**Background**

A regional water utility is renewing the automatic sample analysers in its laboratories. Each analyser needs a miniature linear slide, driven by a stepper motor, to move a cuvette holder past the optics. The utility buys by public tender, with ten years of spares, and needs 500 slides a year.

**Goals**

- Stroke of 90 mm, at up to 40 mm/s.
- Payload of 3.3 kg on the moving part.
- Rated thrust of 32.5 N, and a peak of 52.5 N in both directions at low speed.
- Position within 0.03 mm of the command over the whole stroke.
- A signal by which the controller finds the start position after power-up.
- Load plates as wide as the slide may overhang the moving part toward the free end, and nothing may foul them there.
- Wearing parts in catalogue sizes sold by several suppliers, so that spares can be tendered for.

**Constraints**

- At most 195 mm long, 32 mm wide and 34 mm high without cables. At most 280 g with cables.
- The analyser's metal plate has ten M2.5 threads: five pairs 14 mm across, 25 mm apart along the slide. The screws go in from above.
- Load plates have four holes for M2 screws, 12 mm across by 15 mm along.
- The existing controller has a 24 V bipolar stepper output, set to 0.5 A a phase, and a 24 V input for NPN sensors.
- Indoor use, in air of up to 40 °C, without spray.
- A middle-priced product: cost matters, but not ahead of accuracy.
- The maker is a small precision machining shop. It has no budget for moulds or dies, and it can't wind motors.

**Design reasoning**

**Thrust from a very small motor**

The hard requirement is 52.5 N from something that fits 32 by 34 mm. That section suggests a motor 20 mm square (NEMA 8). I expect about 0.02 N m of holding torque from a long one, which has to be tested.

A belt on a 10 mm pulley would need 52.5 × 0.005 = 0.26 N m, so it is out. A sliding screw of 5 mm diameter and 2 mm lead is about half efficient at a friction of 0.15. It needs 52.5 × 0.002 / (2π × 0.5) = 0.033 N m, still too much. A ball screw of the same size, at 90%, needs 0.0186 N m at peak and 0.0115 N m at rated thrust. It is the only one of the three that fits, and at peak it leaves little over. The price is that it back-drives.

The 2 mm lead gives 0.01 mm per full step, and 40 mm/s is 20 turns a second. The root of the thread is 4.3 mm. Over 130 mm it would buckle only at about 2 kN.

**Where 139 mm of base goes**

The guide is a bought MGN7 rail with an MGN7C block, 17 mm wide. Beside it, the nut's flange would take at least 14 mm more. That makes 31 mm before any sensor or clearance, against a limit of 32. So the screw goes above the rail, 20 mm from the underside.

The length adds up as follows: front support 6, margin 1.5, screw heads 2.5, nut flange 3, carriage 24.5, stroke 90, margin 1.5 and motor bracket 10, together 139 mm. The motor adds 38.2, for 177.2 mm. A coupling between motor and screw would add about 20 mm and break the 195 mm limit. The screw therefore becomes the motor's own shaft: its stub has a 2.5 mm pilot and an M2 tip, and is screwed into a hollow rotor shaft. Bonded there, it couldn't be replaced without the rotor, so the pilot stays dry and only the M2 tip gets low-strength thread locker. Tightened to 0.2 N m, at a friction of 0.15, the stub clamps the front motor bearing's inner ring with about 360 N. I estimate that it comes loose at 0.15 N m, against the motor's 0.02; whether it holds through years of reversals is to be tested. The stub ends 1.25 mm before the first rotor magnet, and the shaft is non-magnetic stainless 303, so no magnetic steel bridges a magnet.

The load face lies at 27.3 mm. The front support's arch and the nut's flange both end at 27 mm, so an overhanging plate clears them by 0.3 mm.

**Thrust inside the motor**

With no coupling, the two 684 motor bearings take the thrust. When the screw is pulled forward, the force goes into a lip in the front bell. When it is pushed back, it goes through the rear bearing, a shim and two nested disc springs to a threaded adjuster. By the DIN 2093 formula each spring gives about 29 N at 0.1 mm of squeeze, together 58 N. That exceeds 52.5 N, so the shaft doesn't lift off its front seat. A rigid stop would lose its preload to a few hundredths of growth from heat; here 0.01 mm costs 4 N. Only 5.5 N is in hand at peak thrust, so whether the shaft stays seated when hot is to be tested. The front bearing carries 58 + 52.5 = 110.5 N at worst, which I estimate at half its static rating. For bearings this small a quarter is the usual axial limit, so before release the front one must become larger or angular-contact, or its maker must approve the load. A 683 bearing at the free end only steadies the screw.

The bracket sees 52.5 N at 15 mm above the base. Tipping about its front edge, 4 mm from the two foot screws, it pulls each with 52.5 × 15 / 4 / 2 = 98 N. An M2.5 screw clamps with about 1 kN. A load pushed at the load face, 7.3 mm above the screw, puts 0.38 N m on the guide block, well below the 2.8 N m or so that catalogues allow this size.

**Keeping screw and rail parallel**

Front support and bracket each straddle the rail with a 7.1 mm notch. Both are held against the same flank of the 7 mm rail while their screws are tightened, so the screw lies parallel to it, about 0.05 mm to one side. The nut has 0.1 mm of float each way in its 10.2 mm seat and finds its own centre before its flange is tightened. The front bearing sits in a 7.1 mm seat and is bonded once it has centred on the screw. In height these floats take up only 0.1 and 0.05 mm, so the bores' heights must be gauged.

**Making 500 a year without dies**

Base, support, bracket, carriage and both bells are milled from 6061-T6 bar and black anodised, with the fits masked. The notches are cut with the mill's axis along the rail, so they need corner reliefs, here 2.5 mm, or the cutter's radius would ride on the rail's corners. The rotor shaft and adjuster are turned from stainless 303, and the shaft's journals are ground. The flag, shim and sensor spacers are laser cut.

The wound stator is bought. The rotor's supplier bonds its stacks on our shaft, grinds the teeth true to the journals and magnetises them. The air gap is only 0.06 mm, so each bell centres itself with a 10.99 mm boss in the stator's 11 mm bore, true to the bearing seat within 0.02 mm.

**Home signal and wiring**

A bought NPN slot sensor sits on the bracket's right side, and a bent flag on the carriage cuts its beam. The flag's slots shift the switching point 0.5 mm each way. With screw play included, 0.8 mm of each 1.5 mm end margin remains. No cable moves with the carriage. The motor lead pulls out of a six-way socket at the rear; the sensor's cable is fixed to the sensor.

**Assembly and service**

The motor is closed first, and its adjuster is then turned in until the shaft just lifts at 58 N. Rail, bracket, motor and carriage follow. The screw enters from the front with its nut on, and a 2 mm key through the adjuster turns the rotor shaft onto the stub, while soft jaws hold the screw. With the front support and the flange screws off, the same key undoes it. Nut and carriage are tightened at the motor end, then the front support and its bearing go on. The upper two flange screws hold in only 2 mm of thread, because longer holes would run into the load threads. All four therefore get 0.3 N m and no more.

**Check against the brief**

- Stroke: met, 90 mm between the margins.
- Payload of 3.3 kg: met with its centre over the carriage, where the guide sees 32 N against a static rating of about 1.2 kN. With the centre further out, on an overhanging plate, it is to be tested.
- Peak thrust: to be tested. It needs 0.0186 N m from an expected 0.02, before friction in guide and bearings. The front bearing's load is open too.
- Rated thrust at 40 mm/s: to be tested, since the winding's inductance holds the current down at 1 kHz. If either thrust falls short, a longer motor or a winding of lower inductance must be chosen.
- Position within 0.03 mm: not assured. A C7 screw is held to 0.05 mm over 300 mm. In proportion that is 0.015 mm over 90 mm, but this isn't guaranteed, and play in the nut comes on top. So do up to 0.01 mm of rotor lag under load and 0.01 mm for each 10 °C that the screw warms. Even without play that can reach 0.035 mm, so a finer screw or a correction in the controller, and a limit for the play, must be settled before release.
- Start signal: met, the flag cuts the beam 1.5 mm before the carriage would meet the bracket.
- Overhanging plates: met at nominal sizes only, with 0.3 mm. An error of 0.2 mm in both the carriage's and the support's height could use that up, so both heights must be gauged. Whether a load far out tips the plate onto the support is to be tested. Plates can't reach back over the bracket, which stands 2.7 mm above the load face.
- Catalogue spares: partly missed. Guide and bearings comply, and the 2 mm key undoes the screw from the rotor, by a joint whose hold is to be tested. But the screw's ends are machined to order; whether a 0502 screw with ends machined to a drawing will do is for the utility to say.
- Size: met, 177.2 × 28.8 × 30.1 mm over screw heads and label, of 195 × 32 × 34 allowed.
- Mass: met, 250 g with cables, of 280.
- Plate and load-plate holes: met, with five pairs 14 mm across at 25 mm, and four M2 threads at 12 × 15 mm. The carriage is moved aside to reach all ten mounting screws.
- Controller: still open. The 0.5 A phases driven from 24 V and the NPN sensor suit it, but whether it can halve its current at standstill and switch a brake must be asked.
- Air at 40 °C: to be tested. Both phases held at 0.5 A give 2 × 0.5² × 12.5 = 6.25 W with cold coils, and about 40% more when they are hot. I estimate coils of up to 129 °C on a metal plate, against insulators good for 130 °C. Off a plate the holding current must come down. The bare stator gets nearly as hot and would burn a hand, so before release the current must be halved at standstill on a plate too: a quarter of the heat warms the coils by 89 / 4 = 22 °C, to 62 °C. In motion the full current still flows, so how hot the stator gets in the analyser's busiest cycle is to be tested before release. Magnets and socket must be rated for that heat, and a stator that can still burn needs a guard.
- Shop limits: met, with no moulds or dies and the stator bought wound.
- Cost and volume: not costed. Prices and the shop's hours for 500 a year must be worked out before release.

Two more weak spots remain. There is no brake, so an upright load can fall when the current goes. Before release for upright use it needs a brake that closes at standstill and in a power cut; whether one fits the 17.8 mm and 30 g still free has to be worked out. And with every motor fit at its limit I estimate the rotor 0.055 mm off centre in a 0.06 mm gap, so the boss must be gauged on every bell, and each closed motor turned with the 2 mm key to feel whether its rotor rubs.

None of the changes named above is in the model yet: it has no brake, nothing that halves the current at standstill, no stronger front bearing, and neither a finer screw nor a correction for the screw's errors.

design.py (build123d, millimetres) builds the pieces and their assembly, and ends with product, the parts list, where each made piece names the folder of its shop programs. Its other words: bodies: what moves as one, the first standing still; joins: how the copies of a body hold; joints: a tree, each at 0 in the pose drawn; flexible: thin and springy; couples: gears, screws, belts and cables; cables: drawn only; order: each copy with the way it comes from, and how far; show: about six seconds of the product at work; carries: the load of its use; yearly: how many are made in a year; spec: the ratings, loads, sizes and flows of such a product; aside: pushed off its place meanwhile; drives: what moves each axis; tools: tool points with their payload; unit: two parts of one bought reducer or screw; tolerances: datums, sizes and fits that matter, by piece. Part 1 of 2:

FILE: design.py
"""NEMA 8 ball screw linear stage, 90 mm stroke. Y runs from the front face to the motor; the carriage stands 1 short of home."""
from bisect import bisect
from itertools import accumulate
from math import cos, pi, radians, sin, tan

from build123d import *

# Stage
WIDTH = 20
AXIS_Z = 20
STROKE = 90
RATED_LOAD, PEAK_THRUST, TOP_SPEED = 32.5, 52.5, 40  # N, N, mm/s
SUPPLY_VOLTS, PHASE_AMPS = 24, 0.5
EDGE = 0.2  # edge break
LEAD_IN = 0.3
CORNER_R = 2

# Threads and screws
M2 = 2
PITCH = {1.4: 0.3, 2: 0.4, 2.5: 0.45, 8: 0.5}  # the M8 is a fine thread
CLEARANCE = {2: 2.2, 2.5: 2.9}
KEY_PLAY = 0.04  # a socket over its ISO 2936 key
DRILL_POINT, FLAT_POINT = 140, 180

# Base
BASE_L, BASE_T = 139, 5
MOUNT_SPAN, MOUNT_PITCH, MOUNT_ROWS = 14, 25, 5  # for M2.5 cap screws, ISO 4762
MOUNT_CBORE = 5
BASE_CBORE_DEPTH = 2.8
MOUNT_HOLES = [(side * MOUNT_SPAN / 2, row * MOUNT_PITCH) for side in (-1, 1) for row in range(1, MOUNT_ROWS + 1)]
FOOT_X, FOOT_CBORE = 6.75, MOUNT_CBORE  # an M2.5 head has more play than its shank
FOOT_TAP = (2.5, 4.5, 5.2)  # thread, tapped depth, drilled depth

# Guide: MGN7 rail with an MGN7C block
RAIL_W, RAIL_H, RAIL_EDGE = 7, 4.8, 0.3
RAIL_PITCH, RAIL_SCREWS = 15, 9
RAIL_HOLE, RAIL_CBORE, RAIL_CBORE_DEPTH = 2.4, 4.2, 2.3
RAIL_HOLES_Y = [BASE_L / 2 + (k - (RAIL_SCREWS - 1) / 2) * RAIL_PITCH for k in range(RAIL_SCREWS)]
RACE_X, RACE_Z, RACE_D = 3.6, 3.25, 1.54
WIRE_SLOT_X, WIRE_SLOT_W = 2.25, 0.55
GUIDE_H, BLOCK_W, BLOCK_L, BLOCK_LIFT, BLOCK_GAP = 8, 17, 13.5, 1.5, 0.3
BLOCK_HOLES = (12, 8)
BLOCK_TAP = (2, 2.5, 3.2)
CAP_W, CAP_H, CAP_L, WIPER_T, WIPER_GAP = 16.2, 6.2, 3.6, 0.9, 0.05
CAP_SCREW_X, CAP_SCREW_Z, CAP_SCREW_HOLE = 4.2, 6.4, 1.5
CAP_TAP = (1.4, 2, 2.3)
GUIDE_BALL, LOOP_BALLS, LOOP_R = 1.5, 24, 1.38
RETAINER_D, RETAINER_X, RETAINER_Y, RETAINER_HOOK = 0.3, 2.65, 9.6, 2.5

# Front support and motor bracket: both are located by a notch on the rail
AXIS_H = AXIS_Z - BASE_T
NOTCH_PLAY = 0.1  # the widest rail enters the narrowest notch
NOTCH_W, NOTCH_H, RELIEF_D = RAIL_W + NOTCH_PLAY, 4.9, 2.5
SUPPORT_T, SHOULDER_H, ARCH_R, SHOULDER_R, NECK_R = 6, 11, 7, 1, 1.3
TIP_BEARING = (3, 7, 3, 4.3)  # 683ZZ: bore, outside, width, inner ring
TIP_RECESS = 1.5
TIP_SEAT_D = TIP_BEARING[1] + 0.1  # the bearing centres on the screw while its retaining compound sets
TIP_SEAT_DEPTH = TIP_RECESS + TIP_BEARING[2]
SUPPORT_LIP_D, SUPPORT_FOOT_Y = 6.5, 3.5
BRACKET_T = 10
BRACKET_Y = BASE_L - BRACKET_T
BRACKET_H = AXIS_H + WIDTH / 2
BRACKET_BORE, BRACKET_FOOT_Y, PILOT_SEAT_DEPTH = 12, 4, 1.6
M2_CBORE, MOTOR_CBORE_DEPTH = 4, 2.5
FOOT_HOLES = [(side * FOOT_X, y) for y in (SUPPORT_FOOT_Y, BRACKET_Y + BRACKET_FOOT_Y) for side in (-1, 1)]

# Carriage
CARRIAGE_FRONT, CARRIAGE_L = 102, 24.5
CARRIAGE_H = 14.3  # a load plate passes 0.3 over the arch and the nut's flange
CARRIAGE_Z = BASE_T + GUIDE_H
CARRIAGE_Y = CARRIAGE_FRONT + CARRIAGE_L / 2
CARRIAGE_AXIS = AXIS_Z - CARRIAGE_Z
CARRIAGE_BORE, NUT_SEAT_DEPTH = 6, 9.5
BLOCK_SCREW_GRIP = 1.8  # the block screws' heads lie below the nut's body, and their key passes beside it
BLOCK_CBORE_DEPTH = CARRIAGE_H - BLOCK_SCREW_GRIP
LOAD_HOLES = (12, 15)
LOAD_TAP = (2, 4, 4.8)
LOWER_NUT_TAP = (2.5, 3.7, 4.4)
UPPER_NUT_TAP = (2.5, 2.7, 3.4)  # flat-bottomed, so that they end short of the load holes

# Ball screw 0502, right hand
SCREW_D, LEAD, THREAD_Y, THREAD_L = 5, 2, 5, 124
SCREW_TIP_Y, CENTRE_HOLE, CREST_R = 0.3, 0.9, 0.9
THREAD_CHAMFER = 0.5
STUB_D, STUB_PILOT_L, STUB_L = 2.5, 6.5, 11  # a dry pilot with an M2 tip, screwed into the rotor shaft
BOND_PLAY = 0.02  # for retaining compound
TIP_PLAY = 0.01  # the front journal floats in its bearing, and the stub's pilot slides into the rotor shaft
NUT_BALL, BALL_CIRCLE_R, GROOVE_R, GROOVE_FLANK = 0.8, 2.575, 0.42, 45
FLANGE_D, FLANGE_T, FLANGE_FLATS, NUT_BORE, NUT_MOUTH = 20, 3, 14, 5.3, 0.5
NUT_D, NUT_L, NUT_PLAY = 10, 12, 0.01  # 10 g6
NUT_SEAT_D = NUT_D + 0.2  # the nut centres on the screw before its flange is tightened
NUT_PCD, NUT_HOLE_ANGLE = 15, 30
NUT_HOLES = (NUT_PCD * cos(radians(NUT_HOLE_ANGLE)), NUT_PCD * sin(radians(NUT_HOLE_ANGLE)))
LOWER_NUT_HOLES, UPPER_NUT_HOLES = [[(side * NUT_HOLES[0] / 2, row * NUT_HOLES[1] / 2) for side in (-1, 1)] for row in (-1, 1)]
NUT_Y = CARRIAGE_FRONT - FLANGE_T
CIRCUIT_BALLS, CROSSOVER, BALL_LIFT = 22, 90, 0.36
CIRCUITS_Z = [7.5 + k * 4 / 3 * LEAD for k in (-1, 0, 1)]
WINDOW = (4.4, 2.8, 0.8)  # deflector window across, along, corner

# Motor: NEMA 8 face
MOTOR_L, FRONT_BELL_L, STACK_L = 38.2, 6, 24.5
REAR_BELL_L = MOTOR_L - FRONT_BELL_L - STACK_L
STACK_Y = BASE_L + FRONT_BELL_L
STACK_END = STACK_Y + STACK_L
MOTOR_HOLES = 15.4
PILOT_D, PILOT_H, SPIGOT_PLAY = 16, 1.5, 0.02
RECESS_FROM, RECESS_DEPTH = 5.2, 1.6  # rear corners, for the tie screws' heads
SEAM_R, SEAM_DEPTH = 0.6, 0.15
STATOR_BORE, AIR_GAP, SHOE_R, YOKE_R, POLES, POLE_W, SLOT_OPENING = 11, 0.06, 6.15, 8.1, 8, 1.9, 0.9
ROTOR_TEETH, POLE_TEETH, TOOTH_GAP, TOOTH_DEPTH = 50, 5, 0.38, 0.3
LINER_T, RIM_H, COIL_BUILD = 0.2, 1.1, 0.8
BOSS_PLAY, BOSS_FIT, BOSS_POSITION = 0.01, "js7", 0.02  # in the stator's H7 bore, and true to the bearing seat, to keep the air gap
BOSS_D, SPIGOT_H, POCKET_D, FRONT_POCKET_DEPTH = STATOR_BORE - BOSS_PLAY, 0.8, 17.8, 2.5
MOTOR_BEARING = (4, 9, 4, 5.6)  # 684ZZ
BEARING_BALLS = 7
FRONT_LIP_D, TIE_SCREW_L = 7.6, 33
FRONT_BEARING_Y, REAR_BEARING_Y = BASE_L, STACK_END
FRONT_SEAT_DEPTH, REAR_SEAT_DEPTH = STACK_Y - FRONT_BEARING_Y, 5.2
LABEL, LABEL_Y = (11.2, 20.6, 0.06), 165.4

# Rotor: its maker pins the stacks, bonds them on the shaft, grinds them true to the journals and magnetises them.
# The shaft is non-magnetic, and the screw's stub ends before the first magnet.
CORE_L, CORE_BORE, MAGNET_L, MAGNET_D, MAGNET_PLAY = 5, 5, 1, 10, 0.1
ROTOR_PIN_D, ROTOR_PIN_R = 1, 3.75
ROTOR_STACK_L = 2 * CORE_L + MAGNET_L
ROTOR_Y = STACK_Y + STACK_L / 2 - ROTOR_STACK_L
COLLAR_D, JOURNAL_L = 5.8, 3.8  # the journal ends inside the front bearing, so that the screw's shoulder clamps its ring
SHAFT_Y = FRONT_BEARING_Y + MOTOR_BEARING[2] - JOURNAL_L
SHAFT_L = REAR_BEARING_Y + JOURNAL_L - SHAFT_Y
COLLAR_END = ROTOR_Y - SHAFT_Y
STUB_SEAT_DEPTH, STUB_TAP = 7.2, (2, 11.6, 12.4)
SHAFT_KEY, SHAFT_KEY_DEPTH, SHAFT_KEY_DRILLED = 2, 2.5, 4  # hexagon socket that screws the shaft onto the stub

# Bearing preload: two nested disc springs, DIN 2093 C 8, pressed 0.1 give 58 N, more than the peak thrust; 0.01 of growth costs 4 N.
SHIM_D, SHIM_BORE, SHIM_T = 8.8, 6.4, 0.4
DISC_D, DISC_BORE, DISC_T, DISC_FREE_H, DISCS, DISC_SQUEEZE = 8, 4.2, 0.2, 0.45, 2, 0.1
ADJUSTER_D, ADJUSTER_L, ADJUSTER_KEY, NOSE_D, NOSE_L = 8, 2.5, 2.5, 4.1, 0.6
SHIM_Y = REAR_BEARING_Y + MOTOR_BEARING[2]
DISCS_Y = [SHIM_Y + SHIM_T - DISC_SQUEEZE + k * DISC_T for k in range(DISCS)]
ADJUSTER_Y = DISCS_Y[-1] + DISC_FREE_H

# Terminal board and its six-way 1.5 mm socket; ways 1, 3, 4 and 6 are used
SOCKET_X, SOCKET_L, SOCKET_W, SOCKET_H = 8.2, 3.6, 11.4, 3.4
WAY_PITCH, WAYS = 1.5, 6
WAY_Y = {way: (way - (WAYS + 1) / 2) * WAY_PITCH for way in range(1, WAYS + 1)}
PLUG_W, PLUG_H, PLUG_DEPTH, PLUG_COLLAR, COLLAR_W, PIN_D, PIN_L, WIRE_D = 9.2, 2.4, 3, 0.8, 12, 0.5, 2, 0.8
PLUG_EDGE_R = 0.4
LEG_X, LEG_HOLE, LEG_BEND_R, LEG_OUT, LEG_ROOM_W = 7.6, 0.7, 0.4, 0.4, 3
BOARD_T, BOARD_INNER_R, BOARD_OUTER_R, BOARD_ARC, BOARD_TAB_X = 0.8, 5.7, 8.75, 80, 9.9
POST_R, POST_ANGLE, POST_D, PEG_D, PEG_HOLE, PEG_L = 7.3, 67.5, 1.5, 0.9, 1, 1.3
COIL_PAD_R, COIL_PAD_ANGLES, COIL_HOLE = 7, {1: -36, 3: -48, 4: 48, 6: 36}, 0.5
BOARD_LIFT = SOCKET_H  # the socket stands on the stack's end face
BOARD_PLAY, SOLDER_ROOM = 0.1, 1.4  # from the board to the rear bell, in its window and in its pocket
WINDOW_DEPTH = BOARD_LIFT + BOARD_T + BOARD_PLAY
REAR_POCKET_DEPTH = BOARD_LIFT + BOARD_T + SOLDER_ROOM
SOCKET_WINDOW = SOCKET_W + 0.2
SOCKET_Y = STACK_END + BOARD_LIFT - SOCKET_H / 2
MAGNET_WIRE_D, LINK_R = 0.15, 6.1

# Home sensor and flag
SENSOR_L, SENSOR_H, SENSOR_T, SENSOR_SLOT = 16, 13.4, 6, 6
SENSOR_Y, SENSOR_Z, SENSOR_GAP = 122.5, 13.5, 1.2
SENSOR_HOLE_AT, SENSOR_HOLE_SPAN, SENSOR_CABLE_D = 13.2, 8, 2.7
SENSOR_HOLES = [(SENSOR_Y + SENSOR_HOLE_AT, SENSOR_Z + side * SENSOR_HOLE_SPAN / 2) for side in (-1, 1)]
LENS_T, LENS_W, LENS_STRIP = 0.6, 4, 1.6
BEAM_MARK_R, BEAM_MARK_DEPTH = 0.9, 0.1
SENSOR_WALL, SENSOR_ROOM_L, SENSOR_BOARD_T, BEAM_AT, SENSOR_CHIP_AT = 0.6, 11.4, 0.6, 2, 9
SENSOR_SPACER_D = 5
SIDE_TAP = (2, 3.8, 4.4)
FLAG_Y, FLAG_Z, FLAG_T, FLAG_L, FLAG_H = 104, 14, 0.8, 14, 7.5
FLAG_BEND_R, FLAG_ARM_H, FLAG_RELIEF = 1.2, 4.2, (1, 2.7)
TAB_FROM, TAB_TIP_FROM, TAB_TO, TAB_OUT = 13, 16.5, 19.5, 5.2
FLAG_HOLES, FLAG_HOLE_D = [(2.5, 4.7), (10, 4.7)], 2.4
FLAG_SETTING = 0.5  # slots shift the switching point so far each way
HOME = FLAG_Y + TAB_TO - SENSOR_Y - BEAM_AT  # the travel at which the flag cuts the beam

ON_FLOOR = (Align.CENTER, Align.CENTER, Align.MIN)
FROM_LEFT = (Align.MIN, Align.CENTER)
FROM_FOOT = (Align.CENTER, Align.MIN)


def aft(y, x=0, z=AXIS_Z):
    """A place whose Z points to the motor."""
    return Location((x, y, z), (-90, 0, 0))


def fore(y, x=0, z=AXIS_Z):
    """A place whose Z points to the front."""
    return Location((x, y, z), (90, 0, 0))


def right(y, z, out=0):
    """A place on the right side, Z outward, X toward the motor."""
    return Plane((WIDTH / 2 + out, y, z), x_dir=(0, 1, 0), z_dir=(1, 0, 0)).location


def corners(across, along):
    return [(i * across / 2, j * along / 2) for i, j in ((-1, -1), (1, -1), (1, 1), (-1, 1))]


def polar(r, angle):
    return r * cos(radians(angle)), r * sin(radians(angle))


def turned(*profile):
    """A solid of revolution about Z from (radius, z) corners."""
    with BuildPart() as solid:
        with BuildSketch(Plane.XZ):
            with BuildLine():
                Polyline(*profile, close=True)
            make_face()
        revolve(axis=Axis.Z)
    return solid.part


def tapped_hole(d, thread, drilled, angle=DRILL_POINT):
    """The room of a blind tapped hole that runs down from z = 0."""
    core = (d - PITCH[d]) / 2
    point = core * tan(radians(90 - angle / 2))
    return turned((0, 0), (d / 2, 0), (d / 2, -thread), (core, -thread), (core, -drilled), (0, -drilled - point))


def seat(d, depth, lead_in=LEAD_IN):
    """The room of a flat-bottomed bore with a lead-in, down from z = 0."""
    return turned((0, 0), (d / 2 + lead_in, 0), (d / 2, -lead_in), (d / 2, -depth), (0, -depth))


def ring(outside, bore, length):
    with BuildPart() as tube:
        with BuildSketch():
            Circle(outside / 2)
            Circle(bore / 2, mode=Mode.SUBTRACT)
        extrude(amount=length)
    return tube.part


# ---------------------------------------------------------------- frame and carriage

def make_base():
    with BuildPart() as base:
        Box(WIDTH, BASE_L, BASE_T, align=(Align.CENTER, Align.MIN, Align.MIN))
        chamfer(base.edges().filter_by(Plane.XY), EDGE)
        with Locations(*[(x, y, BASE_T) for x, y in MOUNT_HOLES]):
            add(seat(MOUNT_CBORE, BASE_CBORE_DEPTH, EDGE), mode=Mode.SUBTRACT)
            Hole(CLEARANCE[2.5] / 2)
        with Locations(*[Location((x, y, 0), (180, 0, 0)) for x, y in FOOT_HOLES]):
            CounterBoreHole(CLEARANCE[2.5] / 2, FOOT_CBORE / 2, BASE_CBORE_DEPTH)
        with Locations(*[(0, y, BASE_T) for y in RAIL_HOLES_Y]):
            Hole(M2 / 2)  # tapped, for the MGN7 rail
    return base.part


def rail_notch():
    """Fits the MGN7 rail's width."""
    with BuildSketch(Plane.XZ) as notch:
        Rectangle(NOTCH_W, NOTCH_H, align=FROM_FOOT)
        Trapezoid(NOTCH_W + 2 * LEAD_IN, LEAD_IN, 45, align=FROM_FOOT)
        with Locations((-NOTCH_W / 2, NOTCH_H), (NOTCH_W / 2, NOTCH_H)):
            Circle(RELIEF_D / 2)
    return notch.sketch


def make_front_support():
    with BuildPart() as support:
        with BuildSketch(Plane.XZ) as outline:
            Rectangle(WIDTH, SHOULDER_H, align=FROM_FOOT)
            Rectangle(2 * ARCH_R, AXIS_H, align=FROM_FOOT)
            with Locations((0, AXIS_H)):
                Circle(ARCH_R)
            shoulders = outline.vertices().filter_by_position(Axis.Y, SHOULDER_H - EDGE, SHOULDER_H + EDGE).sort_by(Axis.X)
            fillet([shoulders[0], shoulders[3]], SHOULDER_R)
            fillet([v for v in outline.vertices() if abs(abs(v.X) - ARCH_R) + abs(v.Y - SHOULDER_H) < EDGE], NECK_R)
        extrude(amount=-SUPPORT_T)
        chamfer(support.edges().filter_by(Plane.XZ), EDGE)
        extrude(rail_notch(), SUPPORT_T, dir=(0, 1, 0), mode=Mode.SUBTRACT)
        with Locations(fore(0, z=AXIS_H)):
            add(seat(TIP_SEAT_D, TIP_SEAT_DEPTH, EDGE), mode=Mode.SUBTRACT)  # for a bonded 683 bearing
            Hole(SUPPORT_LIP_D / 2)
        with Locations(*[Location((x, SUPPORT_FOOT_Y, 0), (180, 0, 0)) for x in (-FOOT_X, FOOT_X)]):
            add(tapped_hole(*FOOT_TAP), mode=Mode.SUBTRACT)
    return support.part


def make_motor_bracket():
    with BuildPart() as bracket:
        with BuildSketch(Plane.XZ) as outline:
            Rectangle(WIDTH, BRACKET_H, align=FROM_FOOT)
            fillet(outline.vertices().group_by(Axis.Y)[-1], CORNER_R)
        extrude(amount=-BRACKET_T)
        chamfer(bracket.edges().filter_by(Plane.XZ), EDGE / 2)
        extrude(rail_notch(), BRACKET_T, dir=(0, 1, 0), mode=Mode.SUBTRACT)
        with Locations(aft(BRACKET_T, z=AXIS_H)):
            add(seat(PILOT_D, PILOT_SEAT_DEPTH), mode=Mode.SUBTRACT)  # H7, for the NEMA 8 pilot
            Hole(BRACKET_BORE / 2)
        with Locations(fore(0, z=AXIS_H)), GridLocations(MOTOR_HOLES, MOTOR_HOLES, 2, 2):
            CounterBoreHole(CLEARANCE[2] / 2, M2_CBORE / 2, MOTOR_CBORE_DEPTH)
        with Locations(*[Location((x, BRACKET_FOOT_Y, 0), (180, 0, 0)) for x in (-FOOT_X, FOOT_X)]):
            add(tapped_hole(*FOOT_TAP), mode=Mode.SUBTRACT)
        with Locations(*[right(y - BRACKET_Y, z - BASE_T) for y, z in SENSOR_HOLES]):
            add(tapped_hole(*SIDE_TAP), mode=Mode.SUBTRACT)
    return bracket.part


def make_carriage():
    with BuildPart() as carriage:
        Box(WIDTH, CARRIAGE_L, CARRIAGE_H, align=ON_FLOOR)
        chamfer([edge for edge in carriage.edges() if edge.center().Z > EDGE or abs(edge.center().Y) > EDGE], EDGE)
        with Locations(fore(-CARRIAGE_L / 2, z=CARRIAGE_AXIS)):
            add(seat(NUT_SEAT_D, NUT_SEAT_DEPTH), mode=Mode.SUBTRACT)  # for the 0502 ball nut
            Hole(CARRIAGE_BORE / 2)
            with Locations(*LOWER_NUT_HOLES):
                add(tapped_hole(*LOWER_NUT_TAP, FLAT_POINT), mode=Mode.SUBTRACT)
            with Locations(*UPPER_NUT_HOLES):
                add(tapped_hole(*UPPER_NUT_TAP, FLAT_POINT), mode=Mode.SUBTRACT)
        with Locations((0, 0, CARRIAGE_H)):
            with GridLocations(*BLOCK_HOLES, 2, 2):  # the MGN7C block's pattern
                CounterBoreHole(CLEARANCE[2] / 2, M2_CBORE / 2, BLOCK_CBORE_DEPTH)
            with GridLocations(*LOAD_HOLES, 2, 2):
                add(tapped_hole(*LOAD_TAP), mode=Mode.SUBTRACT)
        with Locations(right(FLAG_Y - CARRIAGE_Y, FLAG_Z - CARRIAGE_Z)), Locations(*FLAG_HOLES):
            add(tapped_hole(*SIDE_TAP), mode=Mode.SUBTRACT)
    return carriage.part


# ---------------------------------------------------------------- guide (origin on the rail's seat)

def make_rail():
    with BuildPart() as rail:
        with BuildSketch(Plane.XZ) as section:
            Rectangle(RAIL_W, RAIL_H, align=FROM_FOOT)
            chamfer(section.vertices(), RAIL_EDGE)
            with Locations((-RACE_X, RACE_Z), (RACE_X, RACE_Z)):
                Circle(RACE_D / 2, mode=Mode.SUBTRACT)
                SlotOverall(2 * (RACE_X - WIRE_SLOT_X), WIRE_SLOT_W, mode=Mode.SUBTRACT)
        extrude(amount=-BASE_L)
        with Locations(*[(0, y, RAIL_H) for y in RAIL_HOLES_Y]):
            CounterBoreHole(RAIL_HOLE / 2, RAIL_CBORE / 2, RAIL_CBORE_DEPTH)
    return rail.part


def saddle(width, height, gap):
    """The section of a piece that straddles the rail."""
    with BuildSketch(Plane.XZ) as section:
        with Locations((0, BLOCK_LIFT)):
            RectangleRounded(width, height, RAIL_EDGE, align=FROM_FOOT)
        Rectangle(RAIL_W + 2 * gap, RAIL_H + gap, align=FROM_FOOT, mode=Mode.SUBTRACT)
    return section.sketch


def make_guide_block():
    with BuildPart() as block:
        extrude(saddle(BLOCK_W, GUIDE_H - BLOCK_LIFT, BLOCK_GAP), BLOCK_L / 2, both=True)
        with BuildSketch(Plane.XZ):  # loaded races and return holes
            with Locations(*[(side * x, RACE_Z) for side in (-1, 1) for x in (RACE_X, RACE_X + 2 * LOOP_R)]):
                Circle(RACE_D / 2)
        extrude(amount=BLOCK_L / 2, both=True, mode=Mode.SUBTRACT)
        with Locations((0, 0, GUIDE_H)), GridLocations(*BLOCK_HOLES, 2, 2):
            add(tapped_hole(*BLOCK_TAP), mode=Mode.SUBTRACT)
        with PolarLocations(0, 2), Locations(*[aft(BLOCK_L / 2, x, CAP_SCREW_Z) for x in (-CAP_SCREW_X, CAP_SCREW_X)]):
            add(tapped_hole(*CAP_TAP), mode=Mode.SUBTRACT)
    return block.part


def make_ball_retainer():
    with BuildPart() as wire:
        with BuildLine(Plane.XY.offset(RACE_Z)) as path:
            tip = RETAINER_X + RETAINER_HOOK
            FilletPolyline((tip, -RETAINER_Y), (RETAINER_X, -RETAINER_Y), (RETAINER_X, RETAINER_Y), (tip, RETAINER_Y), radius=RETAINER_D)
        with BuildSketch(Plane(path.line @ 0, z_dir=path.line % 0)):
            Circle(RETAINER_D / 2)
        sweep(path=path.line)
    return wire.part


def make_end_cap():
    with BuildPart() as cap:
        extrude(saddle(CAP_W, CAP_H, BLOCK_GAP), CAP_L, dir=(0, 1, 0))
        with Locations(*[(side * (RACE_X + LOOP_R), 0, RACE_Z) for side in (-1, 1)]):
            Torus(LOOP_R, RACE_D / 2, rotation=(0, 0, -90), mode=Mode.SUBTRACT)  # turns the balls into the return hole
        with Locations((0, RETAINER_Y - BLOCK_L / 2, RACE_Z)):
            Cylinder(RETAINER_D / 2, 2 * (RETAINER_X + RETAINER_HOOK), rotation=(0, 90, 0), mode=Mode.SUBTRACT)
        with Locations(*[aft(CAP_L, x, CAP_SCREW_Z) for x in (-CAP_SCREW_X, CAP_SCREW_X)]):
            Hole(CAP_SCREW_HOLE / 2)
    return cap.part


def make_wiper():
    with BuildPart() as wiper:
        extrude(saddle(CAP_W, CAP_H, WIPER_GAP), WIPER_T, dir=(0, 1, 0))
        with BuildSketch(Plane.XZ):  # lips in the races
            with Locations((-RACE_X, RACE_Z), (RACE_X, RACE_Z)):
                Circle(RACE_D / 2 - WIPER_GAP)
        extrude(amount=-WIPER_T)
        with Locations(*[aft(WIPER_T, x, CAP_SCREW_Z) for x in (-CAP_SCREW_X, CAP_SCREW_X)]):
            Hole(CAP_SCREW_HOLE / 2)
    return wiper.part


def ball_row(d, centres):
    # A closed row of loose balls, drawn as one solid
    centres = [Vector(centre) for centre in centres]
    with BuildPart() as row:
        for before, centre, after in zip(centres[-1:] + centres, centres, centres[1:] + centres):
            along = (after - before).normalized()
            across = along.cross(Vector(0, 0, 1))
            with Locations(Plane(centre, x_dir=across, z_dir=across.cross(along))):
                Sphere(d / 2)
    return row.part


def make_guide_balls():
    """The right-hand loop: along the race, round the cap, back through the return hole."""
    half = []
    for k in range(LOOP_BALLS // 2):
        run = k * (BLOCK_L + pi * LOOP_R) / (LOOP_BALLS // 2)
        turn = max(run - BLOCK_L, 0) / LOOP_R
        half.append((-LOOP_R * cos(turn), min(run, BLOCK_L) - BLOCK_L / 2 + LOOP_R * sin(turn)))
    return ball_row(GUIDE_BALL, [(RACE_X + LOOP_R + way * x, way * y, RACE_Z) for way in (1, -1) for x, y in half])


# ---------------------------------------------------------------- ball screw

def ball_groove(flared):
    """One turn of the ball track from z = 0; the screw's rolled track blends into its crests."""
    with BuildPart() as groove:
        with BuildLine() as helix:
            Helix(LEAD, LEAD, BALL_CIRCLE_R)
        with BuildSketch(Plane.XZ.shift_origin((BALL_CIRCLE_R, 0, 0))):
            if flared:
                x, y = polar(GROOVE_R, 180 - GROOVE_FLANK)
                blend_x, blend_y = polar(GROOVE_R + CREST_R, 180 - GROOVE_FLANK)
                crest = blend_x + CREST_R
                with BuildLine():
                    RadiusArc((crest, blend_y), (x, y), CREST_R)
                    ThreePointArc((x, y), (-GROOVE_R, 0), (x, -y))
                    RadiusArc((x, -y), (crest, -blend_y), CREST_R)
                    Polyline((crest, -blend_y), (EDGE, -blend_y), (EDGE, blend_y), (crest, blend_y))
                make_face()
            else:
                Circle(GROOVE_R)
        sweep(path=helix.line, is_frenet=True)
    return groove.part


def make_ball_screw():
    """Z is the stage's Y. The stub behind the shoulder goes into the rotor shaft."""
    tip, crest, pilot, stud = (TIP_BEARING[0] - TIP_PLAY) / 2, SCREW_D / 2, (STUB_D - TIP_PLAY) / 2, M2 / 2
    pilot_end, end = FRONT_BEARING_Y + STUB_PILOT_L, FRONT_BEARING_Y + STUB_L
    with BuildPart() as screw:
        add(turned((0, SCREW_TIP_Y + CENTRE_HOLE), (CENTRE_HOLE / 2, SCREW_TIP_Y), (tip - EDGE, SCREW_TIP_Y), (tip, SCREW_TIP_Y + EDGE),
                   (tip, THREAD_Y), (crest - THREAD_CHAMFER, THREAD_Y), (crest, THREAD_Y + THREAD_CHAMFER), (crest, FRONT_BEARING_Y),
                   (pilot, FRONT_BEARING_Y), (pilot, pilot_end - LEAD_IN), (stud, pilot_end), (stud, end - LEAD_IN), (stud - LEAD_IN, end), (0, end)),
            rotation=(0, 0, 90))
        with Locations(*[Location((0, 0, THREAD_Y + (k - 0.5) * LEAD), (0, 0, 180)) for k in range(THREAD_L // LEAD + 1)]):
            add(ball_groove(True), mode=Mode.SUBTRACT, clean=False)
    return screw.part


def circuit_places():
    """Each circuit's X points through the crest that its balls cross."""
    return [Location((0, 0, z), (0, 0, 360 * z / LEAD - 180)) for z in CIRCUITS_Z]


def circuit_point(angle):
    """A ball's centre in its circuit: over the crest within the crossover, then on along the helix."""
    step = min(max(angle / CROSSOVER + 0.5, 0), 1)
    back = (1 - cos(pi * step)) / 2
    lift = BALL_LIFT * (1 - abs(2 * back - 1) ** 4)
    return Vector(*polar(BALL_CIRCLE_R + lift, angle), LEAD * (0.5 + angle / 360 - back))


def make_nut_balls():
    track = [circuit_point(half_degrees / 2 - CROSSOVER / 2) for half_degrees in range(721)]
    run = [0, *accumulate((b - a).length for a, b in zip(track, track[1:]))]
    return ball_row(NUT_BALL, [track[bisect(run, run[-1] * k / CIRCUIT_BALLS) - 1] for k in range(CIRCUIT_BALLS)])


def deflector_window():
    with BuildPart() as window:
        with BuildSketch(Plane.YZ):
            RectangleRounded(*WINDOW)
        extrude(amount=NUT_D / 2 + EDGE)
    return window.part


def make_ball_nut():
    bore, body, flange = NUT_BORE / 2, (NUT_D - NUT_PLAY) / 2, FLANGE_D / 2
    with BuildPart() as nut:
        add(turned((bore, NUT_MOUTH), (bore + NUT_MOUTH, 0), (flange - EDGE, 0), (flange, EDGE), (flange, FLANGE_T), (body, FLANGE_T),
                   (body, NUT_L - LEAD_IN), (body - LEAD_IN, NUT_L), (bore, NUT_L)), rotation=(0, 0, 30))
        Box(FLANGE_D + 1, FLANGE_FLATS, NUT_L, align=ON_FLOOR, mode=Mode.INTERSECT)
        with GridLocations(*NUT_HOLES, 2, 2):
            Hole(CLEARANCE[2.5] / 2)
        with Locations(*[Location((0, 0, (k + 0.5) * LEAD), (0, 0, 180)) for k in range(NUT_L // LEAD)]):
            add(ball_groove(False), mode=Mode.SUBTRACT, clean=False)
        with Locations(*circuit_places()):
            add(deflector_window(), mode=Mode.SUBTRACT, clean=False)
    return nut.part


def make_deflector():
    with BuildPart() as deflector:
        add(deflector_window())
        add(ring(NUT_D - EDGE / 2, NUT_BORE, NUT_L).moved(Location((0, 0, -NUT_L / 2), (0, 0, 180))), mode=Mode.INTERSECT)
        with BuildLine() as path:
            Spline(*[circuit_point(angle) for angle in range(-70, 71, 10)])
        with BuildSketch(Plane(path.line @ 0, z_dir=path.line % 0)):
            Circle(GROOVE_R)
        sweep(path=path.line, mode=Mode.SUBTRACT)
    return deflector.part


# ---------------------------------------------------------------- motor

def bell_blank(length, pocket_depth, seat_depth):
    """An end bell from its stator face at z = 0. The bearing boss enters the stator's bore and centres it."""
    with BuildPart() as bell:
        with BuildSketch():
            RectangleRounded(WIDTH, WIDTH, CORNER_R)
        extrude(amount=length)
        chamfer(bell.edges().filter_by(Plane.XY), EDGE)
        Cylinder(POCKET_D / 2, pocket_depth, align=ON_FLOOR, mode=Mode.SUBTRACT)
        with Locations((0, 0, -SPIGOT_H)):
            Cylinder(BOSS_D / 2, SPIGOT_H + pocket_depth, align=ON_FLOOR)
        chamfer(bell.edges().group_by(Axis.Z)[0], EDGE)
        with Locations(Location((0, 0, -SPIGOT_H), (180, 0, 0))):
            add(seat(MOTOR_BEARING[1], SPIGOT_H + seat_depth), mode=Mode.SUBTRACT)  # H7, for a 684 bearing
    return bell.part


def make_front_bell():
    with BuildPart() as bell:
        add(bell_blank(FRONT_BELL_L, FRONT_POCKET_DEPTH, FRONT_SEAT_DEPTH))
        with Locations((0, 0, FRONT_BELL_L)):
            Cylinder((PILOT_D - SPIGOT_PLAY) / 2, PILOT_H, align=ON_FLOOR)  # NEMA 8 pilot
        chamfer(bell.edges().group_by(Axis.Z)[-1], LEAD_IN)
        Hole(FRONT_LIP_D / 2)
        with GridLocations(MOTOR_HOLES, MOTOR_HOLES, 2, 2):
            Hole(M2 / 2)  # tapped through: motor screws from the front, tie screws from the rear
    return bell.part


def make_rear_bell():
    with BuildPart() as bell:
        add(bell_blank(REAR_BELL_L, REAR_POCKET_DEPTH, REAR_SEAT_DEPTH))
        with BuildSketch():  # window for the socket
            Rectangle(WIDTH, SOCKET_WINDOW, align=FROM_LEFT)
            Circle(POCKET_D / 2 - EDGE, mode=Mode.SUBTRACT)
        extrude(amount=WINDOW_DEPTH, mode=Mode.SUBTRACT)
        with BuildSketch():  # room round the socket's soldered legs
            with Locations((LEG_X, 0)):
                SlotOverall(SOCKET_WINDOW, LEG_ROOM_W, rotation=90)
        extrude(amount=REAR_POCKET_DEPTH, mode=Mode.SUBTRACT)
        with BuildSketch(Plane.XY.offset(REAR_BELL_L)):
            with GridLocations(2 * RECESS_FROM + WIDTH, 2 * RECESS_FROM + WIDTH, 2, 2):
                RectangleRounded(WIDTH, WIDTH, MOTOR_HOLES / 2 - RECESS_FROM)
        extrude(amount=-RECESS_DEPTH, mode=Mode.SUBTRACT)
        Hole(ADJUSTER_D / 2)  # tapped M8 x 0.5
        with GridLocations(MOTOR_HOLES, MOTOR_HOLES, 2, 2):
            Hole(CLEARANCE[2] / 2)
    return bell.part


def winding_slots(inset):
    """The eight slots between the poles, with their openings to the bore."""
    with BuildSketch() as slots:
        RegularPolygon(YOKE_R - inset, POLES, major_radius=False, rotation=180 / POLES)
        Circle(SHOE_R + inset, mode=Mode.SUBTRACT)
        with PolarLocations(0, POLES):
            Rectangle(WIDTH / 2, POLE_W + 2 * inset, align=FROM_LEFT, mode=Mode.SUBTRACT)
        with PolarLocations(SHOE_R, POLES, 180 / POLES):
            Rectangle(2 * SLOT_OPENING, SLOT_OPENING)
    return slots.sketch


def make_stator_stack():
    with BuildPart() as stack:
        with BuildSketch():
            RectangleRounded(WIDTH, WIDTH, CORNER_R)
            Circle(STATOR_BORE / 2, mode=Mode.SUBTRACT)
            add(winding_slots(0), mode=Mode.SUBTRACT)
            spread = (POLE_TEETH - 2) * 360 / ROTOR_TEETH
            with PolarLocations(0, POLES), PolarLocations(STATOR_BORE / 2, POLE_TEETH - 1, -spread / 2, spread, endpoint=True):
                Rectangle(2 * TOOTH_DEPTH, TOOTH_GAP, mode=Mode.SUBTRACT)
            with GridLocations(MOTOR_HOLES, MOTOR_HOLES, 2, 2):
                Circle(CLEARANCE[2] / 2, mode=Mode.SUBTRACT)
            with Locations((0, SEAM_DEPTH - SEAM_R - WIDTH / 2)):  # the laminations' stacking notch, on top
                Circle(SEAM_R, mode=Mode.SUBTRACT)
        extrude(amount=STACK_L)
    return stack.part


def make_front_insulator():
    """Lines the slots of half the stack below z = 0, and fences the end turns above it."""
    with BuildPart() as insulator:
        with BuildSketch():
            add(winding_slots(0))
            Circle(SHOE_R, mode=Mode.SUBTRACT)
        extrude(amount=-STACK_L / 2)
        with BuildSketch():
            RegularPolygon(YOKE_R, POLES, major_radius=False, rotation=180 / POLES)
            Circle(STATOR_BORE / 2 + LINER_T, mode=Mode.SUBTRACT)
        extrude(amount=RIM_H)
        with BuildSketch(Plane.XY.offset(LINER_T)):
            RegularPolygon(YOKE_R - LINER_T, POLES, major_radius=False, rotation=180 / POLES)
            Circle(SHOE_R + LINER_T, mode=Mode.SUBTRACT)
        extrude(amount=RIM_H, mode=Mode.SUBTRACT)
        extrude(winding_slots(LINER_T), STACK_L, both=True, mode=Mode.SUBTRACT)
    return insulator.part


def make_rear_insulator():
    """The same, with two posts that carry the terminal board, which is bonded on their pegs."""
    with BuildPart() as insulator:
        add(make_front_insulator())
        with PolarLocations(POST_R, 2, -POST_ANGLE, 2 * POST_ANGLE, endpoint=True):
            Box((YOKE_R - LINER_T) / cos(pi / POLES) - POST_R, SLOT_OPENING, RIM_H, align=(Align.MIN, Align.CENTER, Align.MIN))
            Cylinder(POST_D / 2, BOARD_LIFT, align=ON_FLOOR)
            Cylinder(PEG_D / 2, BOARD_LIFT + PEG_L, align=ON_FLOOR)
        chamfer(insulator.edges().group_by(Axis.Z)[-1], EDGE)
    return insulator.part


def make_coil():
    with BuildPart() as coil:
        with BuildSketch(Plane.YZ.offset(SHOE_R + LINER_T)):
            across, along = POLE_W + 2 * LINER_T, STACK_L + 2 * LINER_T
            RectangleRounded(across + 2 * COIL_BUILD, along + 2 * COIL_BUILD, COIL_BUILD)
            Rectangle(across, along, mode=Mode.SUBTRACT)
        extrude(amount=YOKE_R - SHOE_R - 2 * LINER_T)
    return coil.part


def make_rotor_core():
    """The teeth stand a quarter pitch off the pin holes, so a core that is turned over is staggered by half a pitch."""
    with BuildPart() as core:
        with BuildSketch():
            Circle(STATOR_BORE / 2 - AIR_GAP)
            Circle(CORE_BORE / 2, mode=Mode.SUBTRACT)
            with PolarLocations(STATOR_BORE / 2 - AIR_GAP, ROTOR_TEETH, 90 / ROTOR_TEETH):
                Rectangle(2 * TOOTH_DEPTH, TOOTH_GAP, mode=Mode.SUBTRACT)
            with PolarLocations(ROTOR_PIN_R, 2):
                Circle(ROTOR_PIN_D / 2, mode=Mode.SUBTRACT)
        extrude(amount=CORE_L)
        chamfer([edge for edge in core.edges().filter_by(GeomType.CIRCLE) if abs(edge.radius - CORE_BORE / 2) < EDGE], EDGE)
    return core.part


def make_rotor_magnet():
    with BuildPart() as magnet:
        add(ring(MAGNET_D, CORE_BORE + MAGNET_PLAY, MAGNET_L))
        with PolarLocations(ROTOR_PIN_R, 2):
            Hole((ROTOR_PIN_D + MAGNET_PLAY) / 2)
    return magnet.part


def make_rotor_pin():
    """Through all four cores; it sets their teeth in phase."""
    with BuildPart() as pin:
        Cylinder(ROTOR_PIN_D / 2, 2 * ROTOR_STACK_L, align=ON_FLOOR)
        chamfer(pin.edges().filter_by(GeomType.CIRCLE), EDGE)
    return pin.part


def shaft_outline(stock=0):
    """Front journal, collar, rotor seat and rear journal as (radius, z), with stock on what is ground."""
    journal, rotor_seat, shoulder = MOTOR_BEARING[0] / 2 + stock, (CORE_BORE - BOND_PLAY) / 2 + stock, SHAFT_L - JOURNAL_L
    return [(journal - EDGE - stock, 0), (journal, EDGE + stock), (journal, JOURNAL_L), (COLLAR_D / 2, JOURNAL_L), (COLLAR_D / 2, COLLAR_END),
            (rotor_seat, COLLAR_END), (rotor_seat, shoulder), (journal, shoulder), (journal, SHAFT_L - LEAD_IN - stock), (journal - LEAD_IN - stock, SHAFT_L)]


def make_rotor_shaft():
    """Its journals are for two 684 bearings."""
    with BuildPart() as shaft:
        add(turned((0, 0), *shaft_outline(), (0, SHAFT_L)))
        with Locations(Rotation(180, 0, 0)):
            add(seat(STUB_D, STUB_SEAT_DEPTH, EDGE), mode=Mode.SUBTRACT)  # H7, for the screw's pilot
            add(tapped_hole(*STUB_TAP), mode=Mode.SUBTRACT)
        with Locations((0, 0, SHAFT_L)):
            add(seat(SHAFT_KEY, SHAFT_KEY_DRILLED), mode=Mode.SUBTRACT)
        with BuildSketch(Plane.XY.offset(SHAFT_L)):
            RegularPolygon((SHAFT_KEY + KEY_PLAY) / 2, 6, major_radius=False)
        extrude(amount=-SHAFT_KEY_DEPTH, mode=Mode.SUBTRACT)
    return shaft.part


def make_preload_shim():
    """Leads the springs' force into the rear bearing's outer ring, which slides in its seat."""
    return ring(SHIM_D, SHIM_BORE, SHIM_T)


def make_disc_spring():
    """DIN 2093 C 8, at its free height."""
    return turned((DISC_D / 2, 0), (DISC_D / 2, DISC_T), (DISC_BORE / 2, DISC_FREE_H), (DISC_BORE / 2, DISC_FREE_H - DISC_T))


def make_preload_adjuster():
    """M8 x 0.5. It presses the springs at z = 0, and its nose centres them; the shaft's key passes through its socket."""
    with BuildPart() as adjuster:
        Cylinder(ADJUSTER_D / 2, ADJUSTER_L, align=ON_FLOOR)
        chamfer(adjuster.edges().filter_by(GeomType.CIRCLE), LEAD_IN)
        with Locations((0, 0, -NOSE_L)):
            Cylinder(NOSE_D / 2, NOSE_L, align=ON_FLOOR)
        chamfer(adjuster.edges().sort_by(Axis.Z)[0], EDGE)
        with BuildSketch():
            RegularPolygon((ADJUSTER_KEY + KEY_PLAY) / 2, 6, major_radius=False)
        extrude(amount=ADJUSTER_L, both=True, mode=Mode.SUBTRACT)
    return adjuster.part


def bearing_race(bore, outside):
    """Radius of the ball circle, and of a ball."""
    return (bore + outside) / 4, 0.14 * (outside - bore)


def make_inner_ring(bore, outside, width, inner):
    circle, ball = bearing_race(bore, outside)
    with BuildPart() as race:
        add(ring(inner, bore, width))
        with Locations((0, 0, width / 2)):
            Torus(circle, ball + 0.01, mode=Mode.SUBTRACT)
    return race.part


def make_outer_ring(bore, outside, width, inner):
    # Balls, cage and shields are drawn as part of this ring
    circle, ball = bearing_race(bore, outside)
    r, lip, land, cage = outside / 2, inner / 2 + 0.05, 2 * circle - inner / 2, width / 2 - ball - 0.02
    half = [(land, cage), (lip, cage), (lip, LEAD_IN), (land + EDGE, LEAD_IN), (land + EDGE, 0), (r - EDGE / 2, 0), (r, EDGE / 2)]
    with BuildPart() as race:
        add(turned(*half, *[(x, width - z) for x, z in reversed(half)]))
        with Locations((0, 0, width / 2)), PolarLocations(circle, BEARING_BALLS, 180):
            Sphere(ball, rotation=(0, 0, 180))
    return race.part


def make_label():
    with BuildPart() as label:
        with BuildSketch():
            Ellipse(LABEL[0] / 2, LABEL[1] / 2)
        extrude(amount=LABEL[2])
    return label.part


# ---------------------------------------------------------------- electrics

def make_terminal_board():
    """The socket's legs and the coil ends come through plated holes, and are soldered from the open rear."""
    with BuildPart() as board:
        with BuildSketch():
            Circle(BOARD_OUTER_R)
            Polygon((0, 0), polar(WIDTH, -BOARD_ARC), (WIDTH, 0), polar(WIDTH, BOARD_ARC), align=None, mode=Mode.INTERSECT)
            with Locations((BOARD_INNER_R, 0)):
                Rectangle(BOARD_TAB_X - BOARD_INNER_R, SOCKET_W, align=FROM_LEFT)
            Circle(BOARD_INNER_R, mode=Mode.SUBTRACT)
            with Locations(polar(POST_R, -POST_ANGLE), polar(POST_R, POST_ANGLE)):
                Circle(PEG_HOLE / 2, mode=Mode.SUBTRACT)
            with Locations(*[(LEG_X, y) for y in WAY_Y.values()]):
                Circle(LEG_HOLE / 2, mode=Mode.SUBTRACT)
            with Locations(*[polar(COIL_PAD_R, angle) for angle in COIL_PAD_ANGLES.values()]):
                Circle(COIL_HOLE / 2, mode=Mode.SUBTRACT)
        extrude(amount=BOARD_T)
    return board.part


def plug_section():
    """With the rib that keys it."""
    with BuildSketch(Plane.YZ) as section:
        Rectangle(PLUG_W, PLUG_H)
        with Locations((0, PLUG_H / 4)):
            Rectangle(PLUG_W + 2 * PIN_D, PIN_D)
    return section.sketch


def socket_leg():
    """From the socket's back, round a bend and through the board."""
    x = LEG_X - SOCKET_X - SOCKET_L
    with BuildPart() as leg:
        with BuildLine(Plane.XZ) as path:
            FilletPolyline((-SOCKET_L, 0), (x, 0), (x, SOCKET_H / 2 + BOARD_T + LEG_OUT), radius=LEG_BEND_R)
        with BuildSketch(Plane.YZ.offset(-SOCKET_L)):
            Circle(PIN_D / 2)
        sweep(path=path.line)
    return leg.part


def make_motor_socket():
    """Its mouth is at x = 0."""
    with BuildPart() as socket:
        Box(SOCKET_L, SOCKET_W, SOCKET_H, align=(Align.MAX, Align.CENTER, Align.CENTER))
        extrude(plug_section(), -PLUG_DEPTH, mode=Mode.SUBTRACT)
        with BuildSketch(Plane.YZ.offset(-PLUG_DEPTH)):
            with GridLocations(WAY_PITCH, 0, WAYS, 1):
                Circle(PIN_D / 2)
        extrude(amount=PIN_L)
        with GridLocations(0, WAY_PITCH, 1, WAYS):
            add(socket_leg())
    return socket.part


def make_motor_plug():
    with BuildPart() as plug:
        extrude(plug_section(), -PLUG_DEPTH)
        Box(PLUG_COLLAR, COLLAR_W, SOCKET_H, align=(Align.MIN, Align.CENTER, Align.CENTER))
        fillet(plug.edges().filter_by(Axis.Z).group_by(Axis.X)[-1], PLUG_EDGE_R)
        with BuildSketch(Plane.YZ.offset(PLUG_COLLAR)):
            with GridLocations(WAY_PITCH, 0, WAYS, 1):
                Rectangle(WIRE_D + EDGE, WIRE_D + EDGE)
        extrude(amount=PIN_L - PLUG_DEPTH - PLUG_COLLAR, mode=Mode.SUBTRACT)
        with BuildSketch(Plane.YZ):
            with GridLocations(WAY_PITCH, 0, WAYS, 1):
                Circle(PIN_D / 2)
        extrude(amount=-PLUG_DEPTH, mode=Mode.SUBTRACT)
    return plug.part


def make_sensor_window():
    """Red lens over the indicator on the slot's floor, and over the beam on both arms."""
    with BuildPart() as lens:
        with Locations((SENSOR_SLOT, 0, SENSOR_T / 2)):
            Box(LENS_T, SENSOR_SLOT + 2 * LENS_T, LENS_W, align=(Align.MIN, Align.CENTER, Align.CENTER))
            with GridLocations(0, SENSOR_SLOT + LENS_T, 1, 2):
                Box(SENSOR_SLOT - SENSOR_WALL, LENS_T, LENS_STRIP, align=(Align.MAX, Align.CENTER, Align.CENTER))
    return lens.part


def sensor_room(z):
    with BuildSketch(Plane.XY.offset(z)) as room:
        with Locations((SENSOR_WALL, 0)):
            Rectangle(SENSOR_ROOM_L - SENSOR_WALL, SENSOR_H - 2 * SENSOR_WALL, align=FROM_LEFT)
        Rectangle(SENSOR_SLOT + LENS_T, SENSOR_SLOT + 2 * LENS_T, align=FROM_LEFT, mode=Mode.SUBTRACT)
    return room.sketch


def make_home_sensor():
    with BuildPart() as sensor:
        with BuildSketch():
            Rectangle(SENSOR_L, SENSOR_H, align=FROM_LEFT)
            Rectangle(SENSOR_SLOT, SENSOR_SLOT, align=FROM_LEFT, mode=Mode.SUBTRACT)
            with Locations((SENSOR_HOLE_AT, 0)), GridLocations(0, SENSOR_HOLE_SPAN, 1, 2):
                Circle(CLEARANCE[2] / 2, mode=Mode.SUBTRACT)
        extrude(amount=SENSOR_T)
        add(make_sensor_window(), mode=Mode.SUBTRACT)
        extrude(sensor_room(SENSOR_WALL), SENSOR_T - 2 * SENSOR_WALL, mode=Mode.SUBTRACT)
        with BuildSketch(Plane.YZ.offset(SENSOR_ROOM_L)):
            with Locations((0, SENSOR_T / 2)):
                Circle(SENSOR_CABLE_D / 2)
        extrude(amount=SENSOR_L - SENSOR_ROOM_L, mode=Mode.SUBTRACT)
        with BuildSketch(Plane.YZ):  # moulded arrows on the arms' ends, in the beam's plane
            with Locations((0, SENSOR_T / 2)), PolarLocations((SENSOR_H + SENSOR_SLOT) / 4, 2):
                RegularPolygon(BEAM_MARK_R, 3)
        extrude(amount=BEAM_MARK_DEPTH, mode=Mode.SUBTRACT)
    return sensor.part


def make_sensor_circuit():
    """The sensor's own board with emitter, receiver and the output stage that takes the cable."""
    with BuildPart() as circuit:
        extrude(sensor_room(SENSOR_WALL), SENSOR_BOARD_T)
        with Locations((0, 0, SENSOR_WALL + SENSOR_BOARD_T)):
            with Locations((BEAM_AT, 0)), GridLocations(0, (SENSOR_H + SENSOR_SLOT) / 2, 1, 2):
                Box(BEAM_AT, LENS_STRIP, SENSOR_T / 2, align=ON_FLOOR)
            with Locations((SENSOR_CHIP_AT, 0)):
                Box(BEAM_AT, LENS_W, SENSOR_T / 2, align=ON_FLOOR)
    return circuit.part


def make_sensor_spacer():
    return ring(SENSOR_SPACER_D, CLEARANCE[2], SENSOR_GAP)

def make_flag():
    bend = FLAG_BEND_R + FLAG_T
    with BuildPart() as flag:
        with BuildSketch():
            Polygon((0, 0), (TAB_FROM, 0), (TAB_FROM, bend), (TAB_TO, bend), (TAB_TO, FLAG_ARM_H), (FLAG_L, FLAG_H), (0, FLAG_H), align=None)
            with Locations((TAB_FROM - FLAG_RELIEF[0] / 2, 0)):
                SlotOverall(2 * FLAG_RELIEF[1], FLAG_RELIEF[0], rotation=90, mode=Mode.SUBTRACT)
            with Locations(*FLAG_HOLES):
                SlotCenterToCenter(2 * FLAG_SETTING, FLAG_HOLE_D, mode=Mode.SUBTRACT)
        extrude(amount=FLAG_T)
        with BuildSketch(Plane.YZ.offset(TAB_FROM)):
            with Locations((bend, bend)):
                Circle(bend)
                Circle(FLAG_BEND_R, mode=Mode.SUBTRACT)
            Rectangle(bend, bend, align=Align.MIN, mode=Mode.INTERSECT)
        extrude(amount=TAB_TO - TAB_FROM)
        with BuildSketch(Plane.XZ):
            Polygon((TAB_FROM, bend), (TAB_TO, bend), (TAB_TO, TAB_OUT), (TAB_TIP_FROM, TAB_OUT), align=None)
        extrude(amount=-FLAG_T)
    return flag.part


# ---------------------------------------------------------------- screws

def shank(d, length):
    tip = 0.12 * d
    return turned((0, 0), (d / 2, 0), (d / 2, tip - length), (d / 2 - tip, -length), (0, -length))


def make_cap_screw(d, length):
    """ISO 4762."""
    head, key = {2: (3.8, 1.5), 2.5: (4.5, 2)}[d]
    with BuildPart() as screw:
        Cylinder(head / 2, d, align=ON_FLOOR)
        fillet(screw.edges().sort_by(Axis.Z)[-1], d / 8)
        with BuildSketch(Plane.XY.offset(d)):
            RegularPolygon(key / 2, 6, major_radius=False)
        extrude(amount=-0.55 * d, mode=Mode.SUBTRACT)
        add(shank(d, length))
    return screw.part


def make_pan_screw(d, length):
    """ISO 7045; the M1.4 has a low miniature head."""
    head, height = {1.4: (2.4, 0.6), 2: (4, 1.6)}[d]
    with BuildPart() as screw:
        Cylinder(head / 2, height, align=ON_FLOOR)
        fillet(screw.edges().sort_by(Axis.Z)[-1], 0.6 * height)
        with BuildSketch(Plane.XY.offset(height)):
            Rectangle(d, d / 4)
            Rectangle(d / 4, d)
        extrude(amount=-0.6 * height, mode=Mode.SUBTRACT)
        add(shank(d, length))
    return screw.part


if __name__ == "__main__":
    m2x4, m2x6, m2x10, m25x5, m25x6 = make_cap_screw(2, 4), make_cap_screw(2, 6), make_cap_screw(2, 10), make_cap_screw(2.5, 5), make_cap_screw(2.5, 6)
    tie_screw, sensor_screw, flag_screw, wiper_screw = make_pan_screw(2, TIE_SCREW_L), make_pan_screw(2, 10), make_pan_screw(2, 4), make_pan_screw(1.4, 6)
    end_cap, wiper, retainer, guide_balls = make_end_cap(), make_wiper(), make_ball_retainer(), make_guide_balls()
    deflector, nut_balls = make_deflector(), make_nut_balls()
    coil, core, magnet, rotor_pin = make_coil(), make_rotor_core(), make_rotor_magnet(), make_rotor_pin()
    disc_spring, sensor_spacer = make_disc_spring(), make_sensor_spacer()
    motor_inner, motor_outer = make_inner_ring(*MOTOR_BEARING), make_outer_ring(*MOTOR_BEARING)
    block_ends = [Location((0, CARRIAGE_Y, BASE_T), (0, 0, turn)) for turn in (0, 180)]
    stacks_y = (ROTOR_Y, ROTOR_Y + ROTOR_STACK_L)
    cores_y = [y + step for y in stacks_y for step in (0, CORE_L + MAGNET_L)]
    sensor_at = right(SENSOR_Y, SENSOR_Z, SENSOR_GAP)
    socket_at = aft(SOCKET_Y, SOCKET_X + SOCKET_L)
    assembly = Compound(children=[
        Location() * make_base(),  # Base-1
        Location((0, 0, BASE_T)) * make_front_support(),  # Front support-1
        Location((0, BRACKET_Y, BASE_T)) * make_motor_bracket(),  # Motor bracket-1
        *[Location((x, y, BASE_CBORE_DEPTH), (180, 0, 0)) * m25x6 for x, y in FOOT_HOLES],  # Foot screw
        Location((0, 0, BASE_T)) * make_rail(),  # Rail-1
        *[Location((0, y, BASE_T + RAIL_H - RAIL_CBORE_DEPTH)) * m2x6 for y in RAIL_HOLES_Y],  # Rail screw
        block_ends[0] * make_guide_block(),  # Guide block-1
        *[end * Location((0, BLOCK_L / 2, 0)) * end_cap for end in block_ends],  # End cap
        *[end * Location((0, BLOCK_L / 2 + CAP_L, 0)) * wiper for end in block_ends],  # Wiper
        *[end * aft(BLOCK_L / 2 + CAP_L + WIPER_T, x, CAP_SCREW_Z) * wiper_screw for end in block_ends for x in (-CAP_SCREW_X, CAP_SCREW_X)],  # Wiper screw
        *[end * retainer for end in block_ends],  # Ball retainer
        *[end * guide_balls for end in block_ends],  # Guide balls
        Location((0, CARRIAGE_Y, CARRIAGE_Z)) * make_carriage(),  # Carriage-1
        *[Location((x, CARRIAGE_Y + y, CARRIAGE_Z + BLOCK_SCREW_GRIP)) * m2x4 for x, y in corners(*BLOCK_HOLES)],  # Carriage screw
        aft(0) * make_ball_screw(),  # Ball screw-1
        aft(NUT_Y) * make_ball_nut(),  # Ball nut-1
        *[aft(NUT_Y) * place * deflector for place in circuit_places()],  # Deflector
        *[aft(NUT_Y) * place * nut_balls for place in circuit_places()],  # Nut balls
        *[fore(NUT_Y, x, AXIS_Z + z) * m25x6 for x, z in LOWER_NUT_HOLES],  # Flange screw
        *[fore(NUT_Y, x, AXIS_Z + z) * m25x5 for x, z in UPPER_NUT_HOLES],  # Upper flange screw
        aft(TIP_RECESS) * make_outer_ring(*TIP_BEARING),  # Front bearing outer-1
        aft(TIP_RECESS) * make_inner_ring(*TIP_BEARING),  # Front bearing inner-1
        fore(STACK_Y) * make_front_bell(),  # Front bell-1
        aft(STACK_END) * make_rear_bell(),  # Rear bell-1
        aft(STACK_Y) * make_stator_stack(),  # Stator stack-1
        fore(STACK_Y) * make_front_insulator(),  # Front insulator-1
        aft(STACK_END) * make_rear_insulator(),  # Rear insulator-1
        *[aft(STACK_Y + STACK_L / 2) * Rotation(0, 0, pole * 360 / POLES) * coil for pole in range(POLES)],  # Coil
        aft(SHAFT_Y) * make_rotor_shaft(),  # Rotor shaft-1
        *[(fore(y + CORE_L) if south else aft(y)) * core for y, south in zip(cores_y, (0, 1, 1, 0))],  # Rotor core
        *[aft(y + CORE_L) * magnet for y in stacks_y],  # Rotor magnet
        *[aft(ROTOR_Y, x) * rotor_pin for x in (-ROTOR_PIN_R, ROTOR_PIN_R)],  # Rotor pin
        *[aft(y) * motor_outer for y in (FRONT_BEARING_Y, REAR_BEARING_Y)],  # Motor bearing outer
        *[aft(y) * motor_inner for y in (FRONT_BEARING_Y, REAR_BEARING_Y)],  # Motor bearing inner
        aft(SHIM_Y) * make_preload_shim(),  # Preload shim-1
        *[aft(y) * disc_spring for y in DISCS_Y],  # Disc spring
        aft(ADJUSTER_Y) * make_preload_adjuster(),  # Preload adjuster-1
        *[aft(BASE_L + MOTOR_L - RECESS_DEPTH, x, AXIS_Z + z) * tie_screw for x, z in corners(MOTOR_HOLES, MOTOR_HOLES)],  # Tie screw
        *[fore(BRACKET_Y + MOTOR_CBORE_DEPTH, x, AXIS_Z + z) * m2x10 for x, z in corners(MOTOR_HOLES, MOTOR_HOLES)],  # Motor screw
        fore(STACK_END + BOARD_LIFT + BOARD_T) * make_terminal_board(),  # Terminal board-1
        socket_at * make_motor_socket(),  # Motor socket-1
        socket_at * make_motor_plug(),  # Motor plug-1
        Location((0, LABEL_Y, AXIS_Z + WIDTH / 2)) * make_label(),  # Label-1
        sensor_at * make_home_sensor(),  # Home sensor-1
        sensor_at * make_sensor_window(),  # Sensor window-1
        sensor_at * make_sensor_circuit(),  # Sensor circuit-1
        *[right(y, z) * sensor_spacer for y, z in SENSOR_HOLES],  # Sensor spacer
        *[right(y, z, SENSOR_GAP + SENSOR_T) * sensor_screw for y, z in SENSOR_HOLES],  # Sensor screw
        right(FLAG_Y, FLAG_Z) * make_flag(),  # Flag-1
        *[right(FLAG_Y + y, FLAG_Z + z, FLAG_T) * flag_screw for y, z in FLAG_HOLES],  # Flag screw
    ])


def copies(name, count, first=1):
    return [f"{name}-{k}" for k in range(first, first + count)]


def cable(d, finish, points, headings):
    """A cable on the frame; where no heading is given it runs from the point before to the point after."""
    points = [Vector(*p) for p in points]
    ways = [headings.get(k) or list((points[min(k + 1, len(points) - 1)] - points[max(k - 1, 0)]).normalized()) for k in range(len(points))]
    return {"d": d, "finish": finish, "through": [["frame", list(p), way] for p, way in zip(points, ways)]}


def motor_lead(way, colour, *bends):
    """From its contact in the motor plug toward the driver."""
    mouth = SOCKET_X + SOCKET_L
    in_plug = [(x, SOCKET_Y, AXIS_Z - WAY_Y[way]) for x in (mouth - PLUG_DEPTH + PIN_L, mouth + PLUG_COLLAR)]
    return cable(WIRE_D, f"{colour} plastic", [*in_plug, *bends], {0: SIDE, 1: SIDE})
